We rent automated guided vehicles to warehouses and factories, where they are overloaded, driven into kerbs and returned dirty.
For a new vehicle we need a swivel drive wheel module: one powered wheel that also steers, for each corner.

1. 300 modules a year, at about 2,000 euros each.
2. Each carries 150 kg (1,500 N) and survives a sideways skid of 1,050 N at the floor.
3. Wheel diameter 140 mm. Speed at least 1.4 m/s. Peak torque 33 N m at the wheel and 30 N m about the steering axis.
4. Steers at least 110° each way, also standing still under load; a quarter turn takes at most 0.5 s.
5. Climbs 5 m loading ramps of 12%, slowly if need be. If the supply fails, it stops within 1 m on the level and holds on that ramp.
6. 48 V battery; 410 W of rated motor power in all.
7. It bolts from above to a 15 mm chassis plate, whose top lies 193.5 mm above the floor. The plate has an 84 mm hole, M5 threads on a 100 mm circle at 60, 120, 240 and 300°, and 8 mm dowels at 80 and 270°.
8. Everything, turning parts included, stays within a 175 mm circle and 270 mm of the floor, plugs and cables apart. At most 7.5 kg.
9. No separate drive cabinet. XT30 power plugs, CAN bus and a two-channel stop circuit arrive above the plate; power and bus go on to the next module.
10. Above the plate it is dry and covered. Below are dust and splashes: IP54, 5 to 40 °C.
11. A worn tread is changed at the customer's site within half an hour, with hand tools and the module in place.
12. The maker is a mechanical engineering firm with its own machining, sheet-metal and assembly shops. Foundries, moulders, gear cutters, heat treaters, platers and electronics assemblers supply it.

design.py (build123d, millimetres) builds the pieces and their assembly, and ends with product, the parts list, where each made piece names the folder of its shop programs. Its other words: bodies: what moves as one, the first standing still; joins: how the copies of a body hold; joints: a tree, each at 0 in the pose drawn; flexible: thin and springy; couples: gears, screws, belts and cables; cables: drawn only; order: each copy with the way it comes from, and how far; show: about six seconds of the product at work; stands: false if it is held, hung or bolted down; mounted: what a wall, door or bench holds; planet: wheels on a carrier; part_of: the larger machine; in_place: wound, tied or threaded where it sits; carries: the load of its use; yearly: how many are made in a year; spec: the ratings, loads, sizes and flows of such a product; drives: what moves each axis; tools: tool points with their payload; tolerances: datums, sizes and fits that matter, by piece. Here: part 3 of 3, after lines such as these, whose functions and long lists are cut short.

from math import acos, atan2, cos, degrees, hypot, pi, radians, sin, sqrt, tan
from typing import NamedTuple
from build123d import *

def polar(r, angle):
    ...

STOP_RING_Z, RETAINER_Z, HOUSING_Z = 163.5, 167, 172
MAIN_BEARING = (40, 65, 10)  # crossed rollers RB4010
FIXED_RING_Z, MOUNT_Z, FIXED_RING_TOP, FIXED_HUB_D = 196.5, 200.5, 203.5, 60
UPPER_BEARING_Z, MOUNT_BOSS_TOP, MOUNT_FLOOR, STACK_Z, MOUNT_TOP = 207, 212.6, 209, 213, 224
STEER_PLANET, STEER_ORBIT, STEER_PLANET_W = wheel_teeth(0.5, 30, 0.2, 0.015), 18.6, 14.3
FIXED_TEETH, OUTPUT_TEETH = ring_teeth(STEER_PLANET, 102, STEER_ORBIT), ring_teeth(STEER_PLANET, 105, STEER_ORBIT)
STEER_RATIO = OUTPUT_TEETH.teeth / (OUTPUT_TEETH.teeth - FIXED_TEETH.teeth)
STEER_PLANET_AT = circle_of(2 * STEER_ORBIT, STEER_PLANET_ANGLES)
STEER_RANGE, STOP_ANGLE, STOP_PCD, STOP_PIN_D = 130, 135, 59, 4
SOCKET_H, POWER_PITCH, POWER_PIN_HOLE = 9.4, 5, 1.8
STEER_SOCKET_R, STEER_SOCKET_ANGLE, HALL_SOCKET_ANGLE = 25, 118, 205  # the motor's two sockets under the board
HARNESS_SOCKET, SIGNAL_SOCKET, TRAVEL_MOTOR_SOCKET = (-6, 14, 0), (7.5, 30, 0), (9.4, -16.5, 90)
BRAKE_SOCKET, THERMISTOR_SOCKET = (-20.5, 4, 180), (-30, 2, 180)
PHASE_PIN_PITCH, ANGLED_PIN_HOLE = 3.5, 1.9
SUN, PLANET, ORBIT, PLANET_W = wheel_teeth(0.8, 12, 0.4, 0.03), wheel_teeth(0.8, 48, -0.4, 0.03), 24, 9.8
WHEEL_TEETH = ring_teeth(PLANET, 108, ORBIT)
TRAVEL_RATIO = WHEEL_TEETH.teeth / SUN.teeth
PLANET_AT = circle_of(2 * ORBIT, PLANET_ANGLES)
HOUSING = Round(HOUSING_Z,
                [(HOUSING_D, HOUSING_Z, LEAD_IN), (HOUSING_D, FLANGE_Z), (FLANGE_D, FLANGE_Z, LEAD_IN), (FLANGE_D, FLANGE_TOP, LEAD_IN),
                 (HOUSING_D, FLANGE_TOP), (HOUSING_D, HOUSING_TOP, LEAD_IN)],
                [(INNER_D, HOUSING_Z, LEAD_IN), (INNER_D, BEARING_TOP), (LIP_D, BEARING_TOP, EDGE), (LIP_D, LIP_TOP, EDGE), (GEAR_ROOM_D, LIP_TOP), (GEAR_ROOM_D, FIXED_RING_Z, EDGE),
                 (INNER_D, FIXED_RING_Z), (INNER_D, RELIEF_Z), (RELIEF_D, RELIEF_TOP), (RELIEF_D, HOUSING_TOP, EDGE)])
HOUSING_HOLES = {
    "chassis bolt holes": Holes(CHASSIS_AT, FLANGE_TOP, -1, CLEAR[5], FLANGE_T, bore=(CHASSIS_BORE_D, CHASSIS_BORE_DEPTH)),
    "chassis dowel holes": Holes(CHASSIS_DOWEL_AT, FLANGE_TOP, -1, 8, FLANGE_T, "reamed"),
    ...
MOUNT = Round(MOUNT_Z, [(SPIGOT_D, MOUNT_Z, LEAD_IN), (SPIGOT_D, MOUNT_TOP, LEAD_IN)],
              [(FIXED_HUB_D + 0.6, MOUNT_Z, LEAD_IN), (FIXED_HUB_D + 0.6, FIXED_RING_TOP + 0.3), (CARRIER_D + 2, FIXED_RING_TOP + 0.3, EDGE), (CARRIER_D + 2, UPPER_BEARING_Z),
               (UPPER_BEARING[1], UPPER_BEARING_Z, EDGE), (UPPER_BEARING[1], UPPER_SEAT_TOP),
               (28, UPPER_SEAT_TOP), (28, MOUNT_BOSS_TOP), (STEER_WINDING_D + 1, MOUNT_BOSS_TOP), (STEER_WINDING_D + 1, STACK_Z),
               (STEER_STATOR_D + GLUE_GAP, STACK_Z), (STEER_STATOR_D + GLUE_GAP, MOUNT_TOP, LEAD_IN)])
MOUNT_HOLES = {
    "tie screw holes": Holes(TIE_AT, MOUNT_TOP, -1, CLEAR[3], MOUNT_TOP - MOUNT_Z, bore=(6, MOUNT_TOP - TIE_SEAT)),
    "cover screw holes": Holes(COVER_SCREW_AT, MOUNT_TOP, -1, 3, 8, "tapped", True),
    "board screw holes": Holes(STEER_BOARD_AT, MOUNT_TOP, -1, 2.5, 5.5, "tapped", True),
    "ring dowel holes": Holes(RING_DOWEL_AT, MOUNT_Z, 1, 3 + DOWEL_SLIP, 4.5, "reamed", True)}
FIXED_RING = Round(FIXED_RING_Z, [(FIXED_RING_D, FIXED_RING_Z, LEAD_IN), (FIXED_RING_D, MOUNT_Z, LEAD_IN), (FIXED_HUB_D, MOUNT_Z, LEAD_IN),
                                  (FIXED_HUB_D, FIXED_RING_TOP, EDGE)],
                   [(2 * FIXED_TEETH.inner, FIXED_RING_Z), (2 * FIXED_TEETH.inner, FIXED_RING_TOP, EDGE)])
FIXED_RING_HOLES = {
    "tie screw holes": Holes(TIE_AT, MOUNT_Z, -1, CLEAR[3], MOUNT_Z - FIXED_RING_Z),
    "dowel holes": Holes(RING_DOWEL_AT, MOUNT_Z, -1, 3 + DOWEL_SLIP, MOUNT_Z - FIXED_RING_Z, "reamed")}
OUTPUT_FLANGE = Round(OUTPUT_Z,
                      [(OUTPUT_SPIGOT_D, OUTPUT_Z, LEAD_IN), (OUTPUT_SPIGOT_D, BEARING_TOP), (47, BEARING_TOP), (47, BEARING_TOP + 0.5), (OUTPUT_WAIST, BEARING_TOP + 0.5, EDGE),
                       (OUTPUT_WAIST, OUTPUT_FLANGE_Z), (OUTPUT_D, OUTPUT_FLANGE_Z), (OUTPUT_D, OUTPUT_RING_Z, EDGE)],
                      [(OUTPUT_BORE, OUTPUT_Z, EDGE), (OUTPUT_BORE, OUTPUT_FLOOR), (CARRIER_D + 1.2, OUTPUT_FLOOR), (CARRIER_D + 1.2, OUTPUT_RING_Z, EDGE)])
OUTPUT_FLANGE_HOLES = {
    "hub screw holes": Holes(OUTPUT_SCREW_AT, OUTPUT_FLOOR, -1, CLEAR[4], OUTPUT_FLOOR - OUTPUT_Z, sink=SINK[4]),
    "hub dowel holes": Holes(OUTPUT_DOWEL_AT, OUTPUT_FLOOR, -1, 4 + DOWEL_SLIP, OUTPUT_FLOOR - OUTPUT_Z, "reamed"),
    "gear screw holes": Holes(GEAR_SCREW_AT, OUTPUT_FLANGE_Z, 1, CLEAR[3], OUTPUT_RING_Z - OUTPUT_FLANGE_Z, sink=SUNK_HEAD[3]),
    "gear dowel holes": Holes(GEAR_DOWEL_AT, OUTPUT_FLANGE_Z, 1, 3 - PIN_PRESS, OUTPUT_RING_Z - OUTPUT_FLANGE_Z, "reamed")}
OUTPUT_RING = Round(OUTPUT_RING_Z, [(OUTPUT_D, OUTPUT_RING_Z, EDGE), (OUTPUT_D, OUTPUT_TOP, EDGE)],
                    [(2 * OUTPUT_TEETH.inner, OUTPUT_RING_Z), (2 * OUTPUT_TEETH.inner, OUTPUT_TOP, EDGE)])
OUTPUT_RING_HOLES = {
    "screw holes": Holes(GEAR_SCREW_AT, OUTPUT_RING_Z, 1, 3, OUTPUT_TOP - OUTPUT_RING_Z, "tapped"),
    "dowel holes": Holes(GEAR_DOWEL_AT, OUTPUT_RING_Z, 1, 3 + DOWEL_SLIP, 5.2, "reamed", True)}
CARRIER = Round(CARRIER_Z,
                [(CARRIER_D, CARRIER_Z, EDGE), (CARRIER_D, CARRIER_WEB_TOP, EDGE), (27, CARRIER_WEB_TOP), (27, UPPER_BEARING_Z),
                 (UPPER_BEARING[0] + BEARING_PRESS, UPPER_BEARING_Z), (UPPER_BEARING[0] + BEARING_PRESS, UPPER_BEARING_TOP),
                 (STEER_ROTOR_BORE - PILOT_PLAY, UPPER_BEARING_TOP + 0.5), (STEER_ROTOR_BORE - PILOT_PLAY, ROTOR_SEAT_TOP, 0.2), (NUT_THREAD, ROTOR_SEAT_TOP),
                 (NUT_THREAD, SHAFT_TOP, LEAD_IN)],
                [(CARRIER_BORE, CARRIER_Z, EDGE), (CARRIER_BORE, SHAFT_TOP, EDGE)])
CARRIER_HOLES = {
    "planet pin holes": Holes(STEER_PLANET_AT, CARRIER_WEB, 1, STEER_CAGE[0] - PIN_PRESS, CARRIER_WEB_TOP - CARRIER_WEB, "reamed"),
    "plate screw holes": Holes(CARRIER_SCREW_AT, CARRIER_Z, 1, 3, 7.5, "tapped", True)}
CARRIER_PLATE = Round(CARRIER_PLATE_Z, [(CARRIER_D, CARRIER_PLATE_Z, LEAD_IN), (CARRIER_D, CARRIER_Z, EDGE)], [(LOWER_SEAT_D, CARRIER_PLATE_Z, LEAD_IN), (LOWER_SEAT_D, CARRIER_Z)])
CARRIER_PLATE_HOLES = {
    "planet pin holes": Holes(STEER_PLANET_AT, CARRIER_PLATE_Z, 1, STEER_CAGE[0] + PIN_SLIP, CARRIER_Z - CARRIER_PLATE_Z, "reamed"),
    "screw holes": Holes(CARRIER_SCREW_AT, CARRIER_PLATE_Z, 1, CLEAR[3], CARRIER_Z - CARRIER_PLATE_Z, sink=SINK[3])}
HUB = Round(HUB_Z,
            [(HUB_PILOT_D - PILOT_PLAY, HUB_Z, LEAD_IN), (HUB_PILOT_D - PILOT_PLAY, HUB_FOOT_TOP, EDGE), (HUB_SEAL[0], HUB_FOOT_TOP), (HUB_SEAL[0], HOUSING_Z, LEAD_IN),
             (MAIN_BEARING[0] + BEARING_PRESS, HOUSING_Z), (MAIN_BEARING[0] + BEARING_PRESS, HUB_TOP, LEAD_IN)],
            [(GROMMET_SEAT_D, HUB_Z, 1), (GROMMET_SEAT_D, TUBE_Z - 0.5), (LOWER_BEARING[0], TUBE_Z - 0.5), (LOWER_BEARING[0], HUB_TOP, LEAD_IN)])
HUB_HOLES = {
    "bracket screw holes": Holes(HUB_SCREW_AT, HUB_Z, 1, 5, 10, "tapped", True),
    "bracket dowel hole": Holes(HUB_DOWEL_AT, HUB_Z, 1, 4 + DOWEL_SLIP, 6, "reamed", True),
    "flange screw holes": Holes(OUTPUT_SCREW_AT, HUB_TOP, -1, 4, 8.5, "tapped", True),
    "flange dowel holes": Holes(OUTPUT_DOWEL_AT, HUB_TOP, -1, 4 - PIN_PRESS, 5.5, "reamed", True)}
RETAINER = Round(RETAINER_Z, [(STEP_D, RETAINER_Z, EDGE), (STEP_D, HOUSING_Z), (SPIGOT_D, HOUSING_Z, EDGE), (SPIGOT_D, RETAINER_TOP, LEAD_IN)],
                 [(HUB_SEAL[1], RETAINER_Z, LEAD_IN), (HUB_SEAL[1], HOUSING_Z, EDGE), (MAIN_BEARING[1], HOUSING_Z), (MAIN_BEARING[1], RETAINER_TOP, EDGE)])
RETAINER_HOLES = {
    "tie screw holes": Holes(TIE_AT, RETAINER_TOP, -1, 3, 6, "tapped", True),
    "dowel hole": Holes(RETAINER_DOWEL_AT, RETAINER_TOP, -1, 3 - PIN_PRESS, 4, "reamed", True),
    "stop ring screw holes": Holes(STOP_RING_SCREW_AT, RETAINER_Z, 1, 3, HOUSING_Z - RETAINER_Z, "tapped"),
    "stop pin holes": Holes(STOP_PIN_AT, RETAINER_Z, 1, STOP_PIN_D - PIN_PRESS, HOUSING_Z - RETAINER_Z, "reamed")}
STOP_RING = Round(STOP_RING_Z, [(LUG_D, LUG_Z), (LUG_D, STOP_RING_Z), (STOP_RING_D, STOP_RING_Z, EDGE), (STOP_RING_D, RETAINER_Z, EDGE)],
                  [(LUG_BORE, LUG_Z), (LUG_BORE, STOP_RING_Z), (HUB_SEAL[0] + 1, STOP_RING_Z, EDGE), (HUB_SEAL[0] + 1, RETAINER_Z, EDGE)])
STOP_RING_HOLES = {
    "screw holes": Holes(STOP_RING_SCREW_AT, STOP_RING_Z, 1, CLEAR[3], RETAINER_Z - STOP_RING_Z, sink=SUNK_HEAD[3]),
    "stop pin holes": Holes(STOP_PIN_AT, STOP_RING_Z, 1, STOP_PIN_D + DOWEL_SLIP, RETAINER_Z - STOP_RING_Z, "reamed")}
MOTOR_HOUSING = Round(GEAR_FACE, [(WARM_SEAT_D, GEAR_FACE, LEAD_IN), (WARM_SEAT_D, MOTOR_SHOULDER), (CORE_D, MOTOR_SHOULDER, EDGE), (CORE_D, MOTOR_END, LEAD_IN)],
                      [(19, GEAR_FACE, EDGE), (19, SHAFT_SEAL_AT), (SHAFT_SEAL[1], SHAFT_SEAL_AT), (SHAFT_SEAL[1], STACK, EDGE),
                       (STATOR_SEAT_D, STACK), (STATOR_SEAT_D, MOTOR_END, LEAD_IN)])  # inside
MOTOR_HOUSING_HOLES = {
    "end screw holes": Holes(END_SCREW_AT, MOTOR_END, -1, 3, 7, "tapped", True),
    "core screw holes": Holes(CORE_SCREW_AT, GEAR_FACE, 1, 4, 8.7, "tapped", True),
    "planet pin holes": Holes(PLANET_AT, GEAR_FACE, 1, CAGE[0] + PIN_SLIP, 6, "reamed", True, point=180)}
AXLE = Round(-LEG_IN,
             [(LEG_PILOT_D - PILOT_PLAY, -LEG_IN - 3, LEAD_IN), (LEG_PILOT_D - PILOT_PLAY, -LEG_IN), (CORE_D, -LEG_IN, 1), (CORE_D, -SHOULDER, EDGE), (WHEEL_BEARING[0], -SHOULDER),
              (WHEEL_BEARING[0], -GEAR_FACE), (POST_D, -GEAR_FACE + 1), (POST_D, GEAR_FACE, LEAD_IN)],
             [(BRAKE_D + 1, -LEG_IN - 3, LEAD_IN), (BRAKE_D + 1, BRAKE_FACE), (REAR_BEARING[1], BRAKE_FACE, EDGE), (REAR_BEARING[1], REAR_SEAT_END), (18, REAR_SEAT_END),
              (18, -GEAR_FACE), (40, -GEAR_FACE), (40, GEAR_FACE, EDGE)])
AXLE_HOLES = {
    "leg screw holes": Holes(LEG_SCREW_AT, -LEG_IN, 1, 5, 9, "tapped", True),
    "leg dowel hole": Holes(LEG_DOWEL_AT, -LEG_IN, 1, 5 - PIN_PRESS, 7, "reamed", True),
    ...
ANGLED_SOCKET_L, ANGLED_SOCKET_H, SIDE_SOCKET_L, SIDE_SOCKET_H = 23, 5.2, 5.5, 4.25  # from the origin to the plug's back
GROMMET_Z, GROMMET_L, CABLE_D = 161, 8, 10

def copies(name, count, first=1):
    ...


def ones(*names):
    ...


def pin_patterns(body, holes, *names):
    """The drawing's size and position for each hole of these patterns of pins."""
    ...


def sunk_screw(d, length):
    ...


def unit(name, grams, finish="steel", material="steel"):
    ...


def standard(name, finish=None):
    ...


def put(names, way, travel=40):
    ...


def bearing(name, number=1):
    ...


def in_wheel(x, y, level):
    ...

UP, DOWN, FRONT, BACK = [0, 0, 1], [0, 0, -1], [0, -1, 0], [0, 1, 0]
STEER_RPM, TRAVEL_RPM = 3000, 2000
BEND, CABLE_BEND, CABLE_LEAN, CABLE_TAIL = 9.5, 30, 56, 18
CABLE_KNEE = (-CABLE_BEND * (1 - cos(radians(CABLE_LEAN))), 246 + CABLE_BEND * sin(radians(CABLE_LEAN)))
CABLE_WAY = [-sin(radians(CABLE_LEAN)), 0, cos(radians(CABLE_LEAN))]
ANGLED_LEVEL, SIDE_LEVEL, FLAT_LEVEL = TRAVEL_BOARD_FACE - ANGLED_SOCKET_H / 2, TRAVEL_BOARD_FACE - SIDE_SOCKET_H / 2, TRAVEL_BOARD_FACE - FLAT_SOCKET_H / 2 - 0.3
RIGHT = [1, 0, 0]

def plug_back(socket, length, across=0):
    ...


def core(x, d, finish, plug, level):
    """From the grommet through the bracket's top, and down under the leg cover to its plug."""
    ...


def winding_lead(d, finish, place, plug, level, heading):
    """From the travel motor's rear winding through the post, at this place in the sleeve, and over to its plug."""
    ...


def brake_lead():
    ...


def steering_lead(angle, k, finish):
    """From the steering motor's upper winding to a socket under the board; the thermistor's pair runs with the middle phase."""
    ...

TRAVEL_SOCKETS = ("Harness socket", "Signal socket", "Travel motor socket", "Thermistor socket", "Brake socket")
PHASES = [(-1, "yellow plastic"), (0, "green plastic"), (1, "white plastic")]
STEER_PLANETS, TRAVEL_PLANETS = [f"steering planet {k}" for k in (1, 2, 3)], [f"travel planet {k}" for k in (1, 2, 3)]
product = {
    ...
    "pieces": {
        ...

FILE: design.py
        "Board post": unit("insulating spacer 5 x 6 for M2.5", 0.1, "black plastic", "PA6"),
        "Thermal pad": unit("insulating thermal pad, 86 x 56, 0.5 thick", 3.5, "grey plastic", "glass-cloth thermal foil"),
        "Power socket": unit("XT30 power connector, board mount, 15 A, 30 A peak", 1, "#f2b518 plastic", "PA6"),
        "Bus socket": unit("JST GH connector BM04B, 4 ways", 0.2, "#d8d3c4 plastic", "PA6"),
        "Service socket": unit("shrouded header connector, 4 ways, 2 mm pitch", 0.4, "#d8d3c4 plastic", "PA6"),
        "Steering motor socket": unit("Pico-Lock 2.0 connector with plug, 8 ways, 6.5 A a way", 0.6, "black plastic", "PA6"),
        "Hall socket": unit("Pico-Lock 2.0 connector with plug, 6 ways, 6.5 A a way", 0.5, "black plastic", "PA6"),
        "Harness socket": unit("XT30PW power connector with plug, 15 A, 30 A peak", 2.5, "#f2b518 plastic", "PA6"),
        "Signal socket": unit("JST GH connector SM06B with plug, 6 ways", 0.4, "#d8d3c4 plastic", "PA6"),
        "Travel motor socket": unit("MR30PW three-pole connector with plug, 15 A, 30 A peak", 3.2, "#f2b518 plastic", "PA6"),
        "Thermistor socket": unit("JST GH connector SM02B with plug, 2 ways", 0.2, "#d8d3c4 plastic", "PA6"),
        "Brake socket": unit("Pico-Lock 2.0 connector with plug, 2 ways, 6.5 A a way", 0.2, "black plastic", "PA6"),
        "Plate screw": sunk_screw(3, 8),
        "Stop ring screw": sunk_screw(3, 8),
        "Gear screw": sunk_screw(3, 8),
        "Carrier screw": sunk_screw(3, 10),
        "Cap screw": sunk_screw(3, 6),
        "Output screw": sunk_screw(4, 12),
        "Ring screw": sunk_screw(4, 20),
        "Cover screw": standard("ISO4762 M3x16"),
        "Tie screw": standard("ISO4762 M3x30"),
        "Steering board screw": standard("ISO4762 M2.5x12"),
        "Travel board screw": standard("ISO4762 M2.5x8"),
        "Brake screw": standard("ISO4762 M3x30"),
        "Hub screw": standard("ISO4762 M5x14"),
        "Axle screw": standard("ISO4762 M5x12"),
        "Core screw": standard("ISO4762 M4x30"),
        "Block screw": standard("ISO4762 M4x16"),
        "End screw": standard("ISO4762 M3x8", "stainless steel"),
        "Leg cover screw": standard("ISO7380 M3x8"),
        "Output dowel": standard("ISO2338 4x10", "steel"),
        "Hub dowel": standard("ISO2338 4x10", "steel"),
        "Ring dowel": standard("ISO2338 3x12", "steel"),
        "Gear dowel": standard("ISO2338 3x8", "steel"),
        "Retainer dowel": standard("ISO2338 3x8", "steel"),
        "Block dowel": standard("ISO2338 3x16", "steel"),
        "Axle dowel": standard("ISO2338 5x12", "steel"),
    },

    "tolerances": {
        "Axle carrier": pin_patterns(AXLE, AXLE_HOLES, "planet pin holes"),
        "Motor housing": pin_patterns(MOTOR_HOUSING, MOTOR_HOUSING_HOLES, "planet pin holes"),
        "Steering carrier": pin_patterns(CARRIER, CARRIER_HOLES, "planet pin holes"),
        "Carrier plate": pin_patterns(CARRIER_PLATE, CARRIER_PLATE_HOLES, "planet pin holes"),
        "Steering housing": pin_patterns(HOUSING, HOUSING_HOLES, "ring dowel holes"),
        "Fixed ring gear": pin_patterns(FIXED_RING, FIXED_RING_HOLES, "dowel holes"),
        "Motor mount": pin_patterns(MOUNT, MOUNT_HOLES, "ring dowel holes"),
        "Output ring gear": pin_patterns(OUTPUT_RING, OUTPUT_RING_HOLES, "dowel holes"),
        "Output flange": pin_patterns(OUTPUT_FLANGE, OUTPUT_FLANGE_HOLES, "gear dowel holes", "hub dowel holes"),
        "Output hub": pin_patterns(HUB, HUB_HOLES, "flange dowel holes"),
        "Bearing retainer": pin_patterns(RETAINER, RETAINER_HOLES, "stop pin holes"),
        "Stop ring": pin_patterns(STOP_RING, STOP_RING_HOLES, "stop pin holes"),
    },
    "bodies": {
        "frame": ones("Steering housing"),
        "yoke": [*ones("Output hub", "Main bearing inner ring", "Cable tube", "Cable liner", "Cable grommet", "Output flange", "Output ring gear", "Lower bearing inner ring",
                       "Output encoder ring", "Bracket", "Hub dowel", "Stop block", "Block screw", "Block dowel", "Leg seal", "Leg cover", "Axle carrier", "Axle dowel",
                       "Cable sleeve", "Bearing shim", "Motor housing", "Shaft seal", "Travel stator", "Front bearing outer ring", "Travel wave washer",
                       "Rear bearing outer ring", "Brake body", "End cover", "End O-ring", "Thermal pad", "Travel board", *TRAVEL_SOCKETS, "Cap", "Cap O-ring"),
                 *copies("Output screw", 6), *copies("Output dowel", 2), *copies("Gear screw", 6), *copies("Gear dowel", 2), *copies("Hub screw", 6),
                 *copies("Leg cover screw", 6), *copies("Axle screw", 6), *copies("Core screw", 6), *copies("Travel planet pin", 3), *copies("Travel thrust washer", 6),
                 *copies("Wheel bearing inner ring", 2), *copies("Brake screw", 3), *copies("End screw", 4), *copies("Travel board screw", 4), *copies("Cap screw", 4)],
        "steering rotor": [*ones("Steering carrier", "Carrier plate", "Lower bearing outer ring", "Upper bearing inner ring", "Rotor spacer", "Steering rotor", "Rotor nut"),
                           *copies("Carrier screw", 3), *copies("Steering planet pin", 3), *copies("Steering thrust washer", 6), *copies("Cage spacer", 3)],
        **{name: [f"Steering planet-{k}", f"Steering needle cage-{k}", f"Steering needle cage-{k + 3}"] for k, name in enumerate(STEER_PLANETS, 1)},
        "wheel": [*ones("Wheel hub", "Rim", "Tyre"), *copies("Wheel bearing outer ring", 2), *copies("Wheel ring", 2), *copies("Wheel seal", 2), *copies("Ring screw", 16)],
        **{name: [f"Travel planet-{k}", f"Travel needle cage-{k}"] for k, name in enumerate(TRAVEL_PLANETS, 1)},
        "travel rotor": ones("Sun shaft", "Travel rotor", "Magnet holder", "Encoder magnet", "Front bearing inner ring", "Rear bearing inner ring", "Brake disc"),
    },
    # Glue is a retaining compound or epoxy. Every screw, the rotor nut and the magnet holder get thread locker, which has no join here
    # The wheel rings and the rim's web on their hub, and the axle's face on the leg, are bedded in flange sealant, which has none either
    "joins": [
        *[[*ones(a, b), how] for a, b, how in [
            ("Hub seal", "Bearing retainer", "press"), ("Retainer dowel", "Bearing retainer", "press"), ("Main bearing inner ring", "Output hub", "press"),
            ("Cable tube", "Output hub", "press"), ("Cable liner", "Cable tube", "glue"), ("Cable grommet", "Output hub", "press"),
            ("Lower bearing inner ring", "Cable tube", "press"), ("Upper bearing inner ring", "Steering carrier", "press"), ("Steering stator", "Motor mount", "glue"),
            ("Output encoder ring", "Cable tube", "glue"), ("Service socket", "Steering board", "solder"), ("Steering motor socket", "Steering board", "solder"),
            ("Hall socket", "Steering board", "solder"), ("Hub dowel", "Bracket", "press"), ("Block dowel", "Bracket", "press"), ("Axle dowel", "Axle carrier", "press"),
            ("Cable sleeve", "Axle carrier", "glue"), ("Tyre", "Rim", "overmould"), ("Shaft seal", "Motor housing", "press"), ("Travel stator", "Motor housing", "glue"),
            ("Travel rotor", "Sun shaft", "glue"), ("Encoder magnet", "Magnet holder", "glue"), ("Front bearing inner ring", "Sun shaft", "press"),
            *[(socket, "Travel board", "solder") for socket in TRAVEL_SOCKETS]]],
        *[[copy, f"{into}-1", how] for name, count, into, how in [
            ("Stop pin", 2, "Bearing retainer", "press"), ("Output dowel", 2, "Output hub", "press"), ("Gear dowel", 2, "Output flange", "press"),
            ("Ring dowel", 2, "Steering housing", "press"), ("Steering planet pin", 3, "Steering carrier", "press"), ("Travel planet pin", 3, "Axle carrier", "press"),
            ("Wheel bearing outer ring", 2, "Wheel hub", "press"), ("Power socket", 2, "Steering board", "solder"), ("Bus socket", 3, "Steering board", "solder")]
          for copy in copies(name, count)],
        *[[seal, ring, "press"] for seal, ring in zip(copies("Wheel seal", 2), copies("Wheel ring", 2))],
    ],
    "joints": [
        {"name": "steer", "type": "hinge", "on": "frame", "moves": "yoke", "at": [0, 0, HOUSING_Z + MAIN_BEARING[2] / 2], "axis": UP, "range": [-STEER_RANGE, STEER_RANGE]},
        {"name": "steering rotor", "type": "hinge", "on": "frame", "moves": "steering rotor", "at": [0, 0, UPPER_BEARING_Z], "axis": UP},
        *[{"name": name, "type": "hinge", "on": "steering rotor", "moves": name, "at": [*p, FIXED_RING_Z], "axis": UP} for name, p in zip(STEER_PLANETS, STEER_PLANET_AT)],
        {"name": "travel", "type": "hinge", "on": "yoke", "moves": "wheel", "at": in_wheel(0, 0, 0), "axis": BACK},
        *[{"name": name, "type": "hinge", "on": "yoke", "moves": name, "at": in_wheel(*p, 0), "axis": BACK} for name, p in zip(TRAVEL_PLANETS, PLANET_AT)],
        {"name": "travel rotor", "type": "hinge", "on": "yoke", "moves": "travel rotor", "at": in_wheel(0, 0, 0), "axis": BACK},
    ],
    "couples": [
        *[{"follows": name, "drive": "steering rotor", "ratio": -FIXED_TEETH.teeth / STEER_PLANET.teeth, "between": [f"Steering planet-{k}", "Fixed ring gear-1"],
           "planet": True} for k, name in enumerate(STEER_PLANETS, 1)],
        {"follows": "steering rotor", "drive": "steer", "ratio": STEER_RATIO, "between": ones("Steering planet", "Output ring gear"), "planet": True},
        *[{"follows": name, "drive": "travel", "ratio": WHEEL_TEETH.teeth / PLANET.teeth, "between": [f"Travel planet-{k}", "Wheel hub-1"]}
          for k, name in enumerate(TRAVEL_PLANETS, 1)],
        {"follows": "travel rotor", "drive": TRAVEL_PLANETS[0], "ratio": -PLANET.teeth / SUN.teeth, "between": ones("Sun shaft", "Travel planet")},
    ],
    #   The controller slows the steering over the last 20 degrees of its range.
    # The tyre pulls 157 N rated and 471 N peak at 1.6 m/s; rolling, a 3% ramp and 0.5 m/s2 take 153 N.
    "drives": [
        {"joint": "steer", "by": ones("Steering stator", "Steering rotor"), "rated": 10, "peak": 30, "speed": round(6 * STEER_RPM / STEER_RATIO)},  # 0.45 N m x 35 x 65%
        {"joint": "travel", "by": ones("Travel stator", "Travel rotor"), "rated": 11, "peak": 33, "speed": round(6 * TRAVEL_RPM / TRAVEL_RATIO), "brake": True},  # 1.3 N m x 9 x 95%
    ],
    "tools": [{"on": "Tyre-1", "at": in_wheel(0, 0, 0), "payload_kg": 150}],  # the wheel load passes through the axle, however far the tyre has turned
    "carries": [{"on": ["Tyre-1"], "newtons": 1500, "way": UP}],
    # Rails: 48 V from the vehicle's battery, which has the fuses and the braking resistor. Steering unit: 4 A rated, 12 A peak, in at one XT30 and on at the other.
    #   Wheel drive: 7 A rated, 21 A peak, by the red and black cores (1.5 mm2) of the 10 mm cable to an XT30, with 250 uF behind it.
    #   Each board makes 12 V (0.3 A) for its gate drivers and stop loops, and 3.3 V (0.1 A) for its controller, CAN transceiver and sensors.
    # Steering motor and its thermistor: the steering board's bridge and ADC, by three leads to the wide socket under the board, two ways (13 A) a phase.
    # Steering Hall sensors, which commutate that motor: the controller's timer, by the grey flat lead to the other socket under the board.
    # Steering encoder: a chip on the steering board beside the cable tube's ring, the only encoder magnet in that unit; no cable.
    # Travel motor: the travel board's bridge, by three leads (1.5 mm2) through a post of the axle to an MR30. Its thermistor: the ADC, by the black pair beside them.
    # Travel encoder: a chip in the middle of the travel board's underside, facing the magnet on the shaft's tail; no cable.
    # Brake: three low-side switches in series on the travel board, with a 33 V clamp for a quick release, by the blue lead.
    # Bus and stop: CAN and two stop loops reach the steering board at the GH sockets, the travel board by the grey six-core.
    #   The vehicle's stop button opens both loops. The controller reads each, brakes its motor, opens the bridge and stays off until it is reset;
    #   it does so too if the loops disagree, and it opens the bridge at once on over-current, over-voltage or its own reset.
    #   After about a second one loop cuts the gate drivers' supply and the other their enable, and either closes the brake, whatever the controller does.
    # The 10 mm cable runs on for 0.7 m to its clamp in the vehicle, and takes the steering's twist over that length; only its tail is drawn
    # With the leg cover off, every plug of the wheel drive lies open. The loops that let the steering board lift off with its leads on are left out
    "cables": [
        {"d": CABLE_D, "finish": "black rubber", "through": [
            ["frame", [CABLE_KNEE[0] + CABLE_TAIL * CABLE_WAY[0], 0, CABLE_KNEE[1] + CABLE_TAIL * CABLE_WAY[2]], [-v for v in CABLE_WAY]],
            ["frame", [CABLE_KNEE[0], 0, CABLE_KNEE[1]], [-v for v in CABLE_WAY]], ["frame", [0, 0, 246], DOWN], ["yoke", [0, 0, GROMMET_Z + GROMMET_L], DOWN],
            ["yoke", [0, 0, GROMMET_Z], DOWN]]},
        *[core(x, 2.4, finish, plug_back(HARNESS_SOCKET, ANGLED_SOCKET_L, side * POWER_PITCH / 2), ANGLED_LEVEL)
          for x, side, finish in ((-3.2, -1, "black plastic"), (-0.6, 1, "red plastic"))],
        core(2.6, 3, "grey plastic", plug_back(SIGNAL_SOCKET, SIDE_SOCKET_L), SIDE_LEVEL),
        brake_lead(),
        *[steering_lead(STEER_SOCKET_ANGLE, k, finish) for k, finish in PHASES], steering_lead(HALL_SOCKET_ANGLE, 0, "grey plastic"),
        *[winding_lead(2.2, finish, polar(1.3, 180 - 120 * k), plug_back(TRAVEL_MOTOR_SOCKET, ANGLED_SOCKET_L, k * PHASE_PIN_PITCH), ANGLED_LEVEL, RIGHT) for k, finish in PHASES],
        winding_lead(1.2, "black plastic", polar(2.1, 120), plug_back(THERMISTOR_SOCKET, SIDE_SOCKET_L), SIDE_LEVEL, UP),
    ],
    "order": [
        {"put": ones("Output hub")},
        {"group": "retainer", "steps": [
            {"put": ones("Bearing retainer")}, put("Retainer O-ring-1", UP), put("Retainer dowel-1", UP), put("Hub seal-1", DOWN), put("Stop ring-1", DOWN),
            put(copies("Stop pin", 2), DOWN), put(copies("Stop ring screw", 4), DOWN)]},
        put("@retainer", UP), put(bearing("Main bearing"), UP), put("Cable tube-1", UP), put("Cable liner-1", UP, 70), put(copies("Output dowel", 2), UP, 70),
        put(bearing("Lower bearing"), UP, 70), put("Steering housing-1", UP, 70),
        {"group": "output gear", "steps": [
            {"put": ones("Output flange")}, put(copies("Gear dowel", 2), UP), put("Output ring gear-1", UP), put(copies("Gear screw", 6), DOWN)]},
        put("@output gear", UP, 70), put(copies("Output screw", 6), UP, 70), put(copies("Ring dowel", 2), UP, 50), put("Fixed ring gear-1", UP, 50),
        {"group": "carrier", "steps": [
            {"put": ones("Steering carrier")}, put(copies("Steering planet pin", 3), DOWN), put(copies("Steering thrust washer", 3, 4), DOWN),
            put(copies("Steering needle cage", 3, 4), DOWN), put(copies("Cage spacer", 3), DOWN), put(copies("Steering needle cage", 3), DOWN),
            put(copies("Steering planet", 3), DOWN), put(copies("Steering thrust washer", 3), DOWN),
            put("Carrier plate-1", DOWN), put(copies("Carrier screw", 3), DOWN), put(bearing("Upper bearing"), UP)]},
        put("@carrier", UP, 60), put("Steering wave washer-1", UP),
        {"group": "mount", "steps": [{"put": ones("Motor mount")}, put("Steering stator-1", UP), put("Mount O-ring-1", DOWN)]},
        put("@mount", UP), put(copies("Tie screw", 8), UP, 70), put("Rotor spacer-1", UP), put("Steering rotor-1", UP), put("Rotor nut-1", UP),
        put("Output encoder ring-1", UP), put(copies("Board post", 4), UP),
        {"group": "steering driver", "steps": [
            {"put": ones("Steering board")}, put(ones("Steering motor socket", "Hall socket"), DOWN),
            put([*copies("Bus socket", 3), *copies("Power socket", 2), "Service socket-1"], UP)]},
        put("@steering driver", UP), put(copies("Steering board screw", 4), UP), put("Flange plate-1", UP, 50),
        put(copies("Plate screw", 4), UP, 50), put("Top cover-1", UP), put(copies("Cover screw", 4), UP), put("Cable grommet-1", DOWN),
        {"group": "bracket", "steps": [{"put": ones("Bracket")}, put(ones("Block dowel", "Hub dowel"), UP), put("Stop block-1", UP), put("Block screw-1", UP)]},
        put("@bracket", DOWN), put(copies("Hub screw", 6), DOWN, 160),
        {"group": "wheel drive", "steps": [
            {"put": ones("Axle carrier")}, put("Axle dowel-1", BACK), put("Cable sleeve-1", BACK, 50), put(copies("Travel planet pin", 3), FRONT),
            put(bearing("Wheel bearing"), FRONT), put(copies("Travel thrust washer", 3), FRONT), put(copies("Travel needle cage", 3), FRONT),
            put(copies("Travel planet", 3), FRONT), put(copies("Travel thrust washer", 3, 4), FRONT),
            {"group": "wheel", "steps": [{"put": ones("Wheel hub")}, put(bearing("Wheel bearing", 2), FRONT)]}, put("@wheel", FRONT),
            {"group": "motor", "steps": [{"put": ones("Motor housing")}, put("Bearing shim-1", BACK), put("Shaft seal-1", FRONT, 50), put("Travel stator-1", FRONT, 50)]},
            put("@motor", FRONT), put(copies("Core screw", 6), BACK, 70),
            {"group": "rotor", "steps": [{"put": ones("Sun shaft")}, put("Travel rotor-1", FRONT), put(bearing("Front bearing"), FRONT)]}, put("@rotor", FRONT, 90),
            {"group": "end", "steps": [{"put": ones("End cover")}, put("End O-ring-1", BACK)]}, put("@end", FRONT), put(copies("End screw", 4), FRONT),
            put(bearing("Rear bearing"), BACK), put(ones("Brake body", "Brake disc"), BACK), put(copies("Brake screw", 3), BACK),
            {"group": "holder", "steps": [{"put": ones("Magnet holder")}, put("Encoder magnet-1", BACK)]}, put("@holder", BACK), put("Travel wave washer-1", FRONT),
            {"group": "cap", "steps": [{"put": ones("Cap")}, put("Cap O-ring-1", BACK)]}, put("@cap", FRONT), put(copies("Cap screw", 4), FRONT),
            {"group": "rear ring", "steps": [{"put": ["Wheel ring-1"]}, put("Wheel seal-1", FRONT)]}, put("@rear ring", BACK), put(copies("Ring screw", 8), BACK)]},
        put("@wheel drive", FRONT, 110), put(copies("Axle screw", 6), BACK), put("Thermal pad-1", BACK),
        {"group": "travel driver", "steps": [{"put": ones("Travel board")}, put(ones(*TRAVEL_SOCKETS), BACK)]},
        put("@travel driver", BACK), put(copies("Travel board screw", 4), BACK), put("Leg seal-1", BACK), put("Leg cover-1", BACK), put(copies("Leg cover screw", 6), BACK),
        {"group": "tyre", "steps": [{"put": ones("Rim")}, {"put": ones("Tyre"), "in_place": "poured"}]}, put("@tyre", FRONT, 90),
        {"group": "front ring", "steps": [{"put": ["Wheel ring-2"]}, put("Wheel seal-2", BACK)]}, put("@front ring", FRONT, 50), put(copies("Ring screw", 8, 9), FRONT, 50),
    ],
    "show": [
        {"move": {"travel": 360}, "seconds": 1.5}, {"move": {"steer": 90, "travel": 540}, "seconds": 1.2}, {"move": {"travel": 900}, "seconds": 1},
        {"move": {"steer": -120, "travel": 1080}, "seconds": 1.6}, {"move": {"steer": 0, "travel": 1440}, "seconds": 1.2},
    ],
    "spec": {
        "grams": 6000,
        "volts": 48, "watts": 410,
        "mates": [["Steering housing-1", "PCD 100"]],
        "loads": [{"on": "Tyre-1", "newtons": 1500, "way": UP, "at": [0, 0, 0]}, {"on": "Tyre-1", "newtons": 1050, "way": BACK, "at": [0, 0, 0]},  # the second: a sideways skid
                  {"joint": "travel", "newton_metres": 33}, {"joint": "steer", "newton_metres": 30}],
    },
}
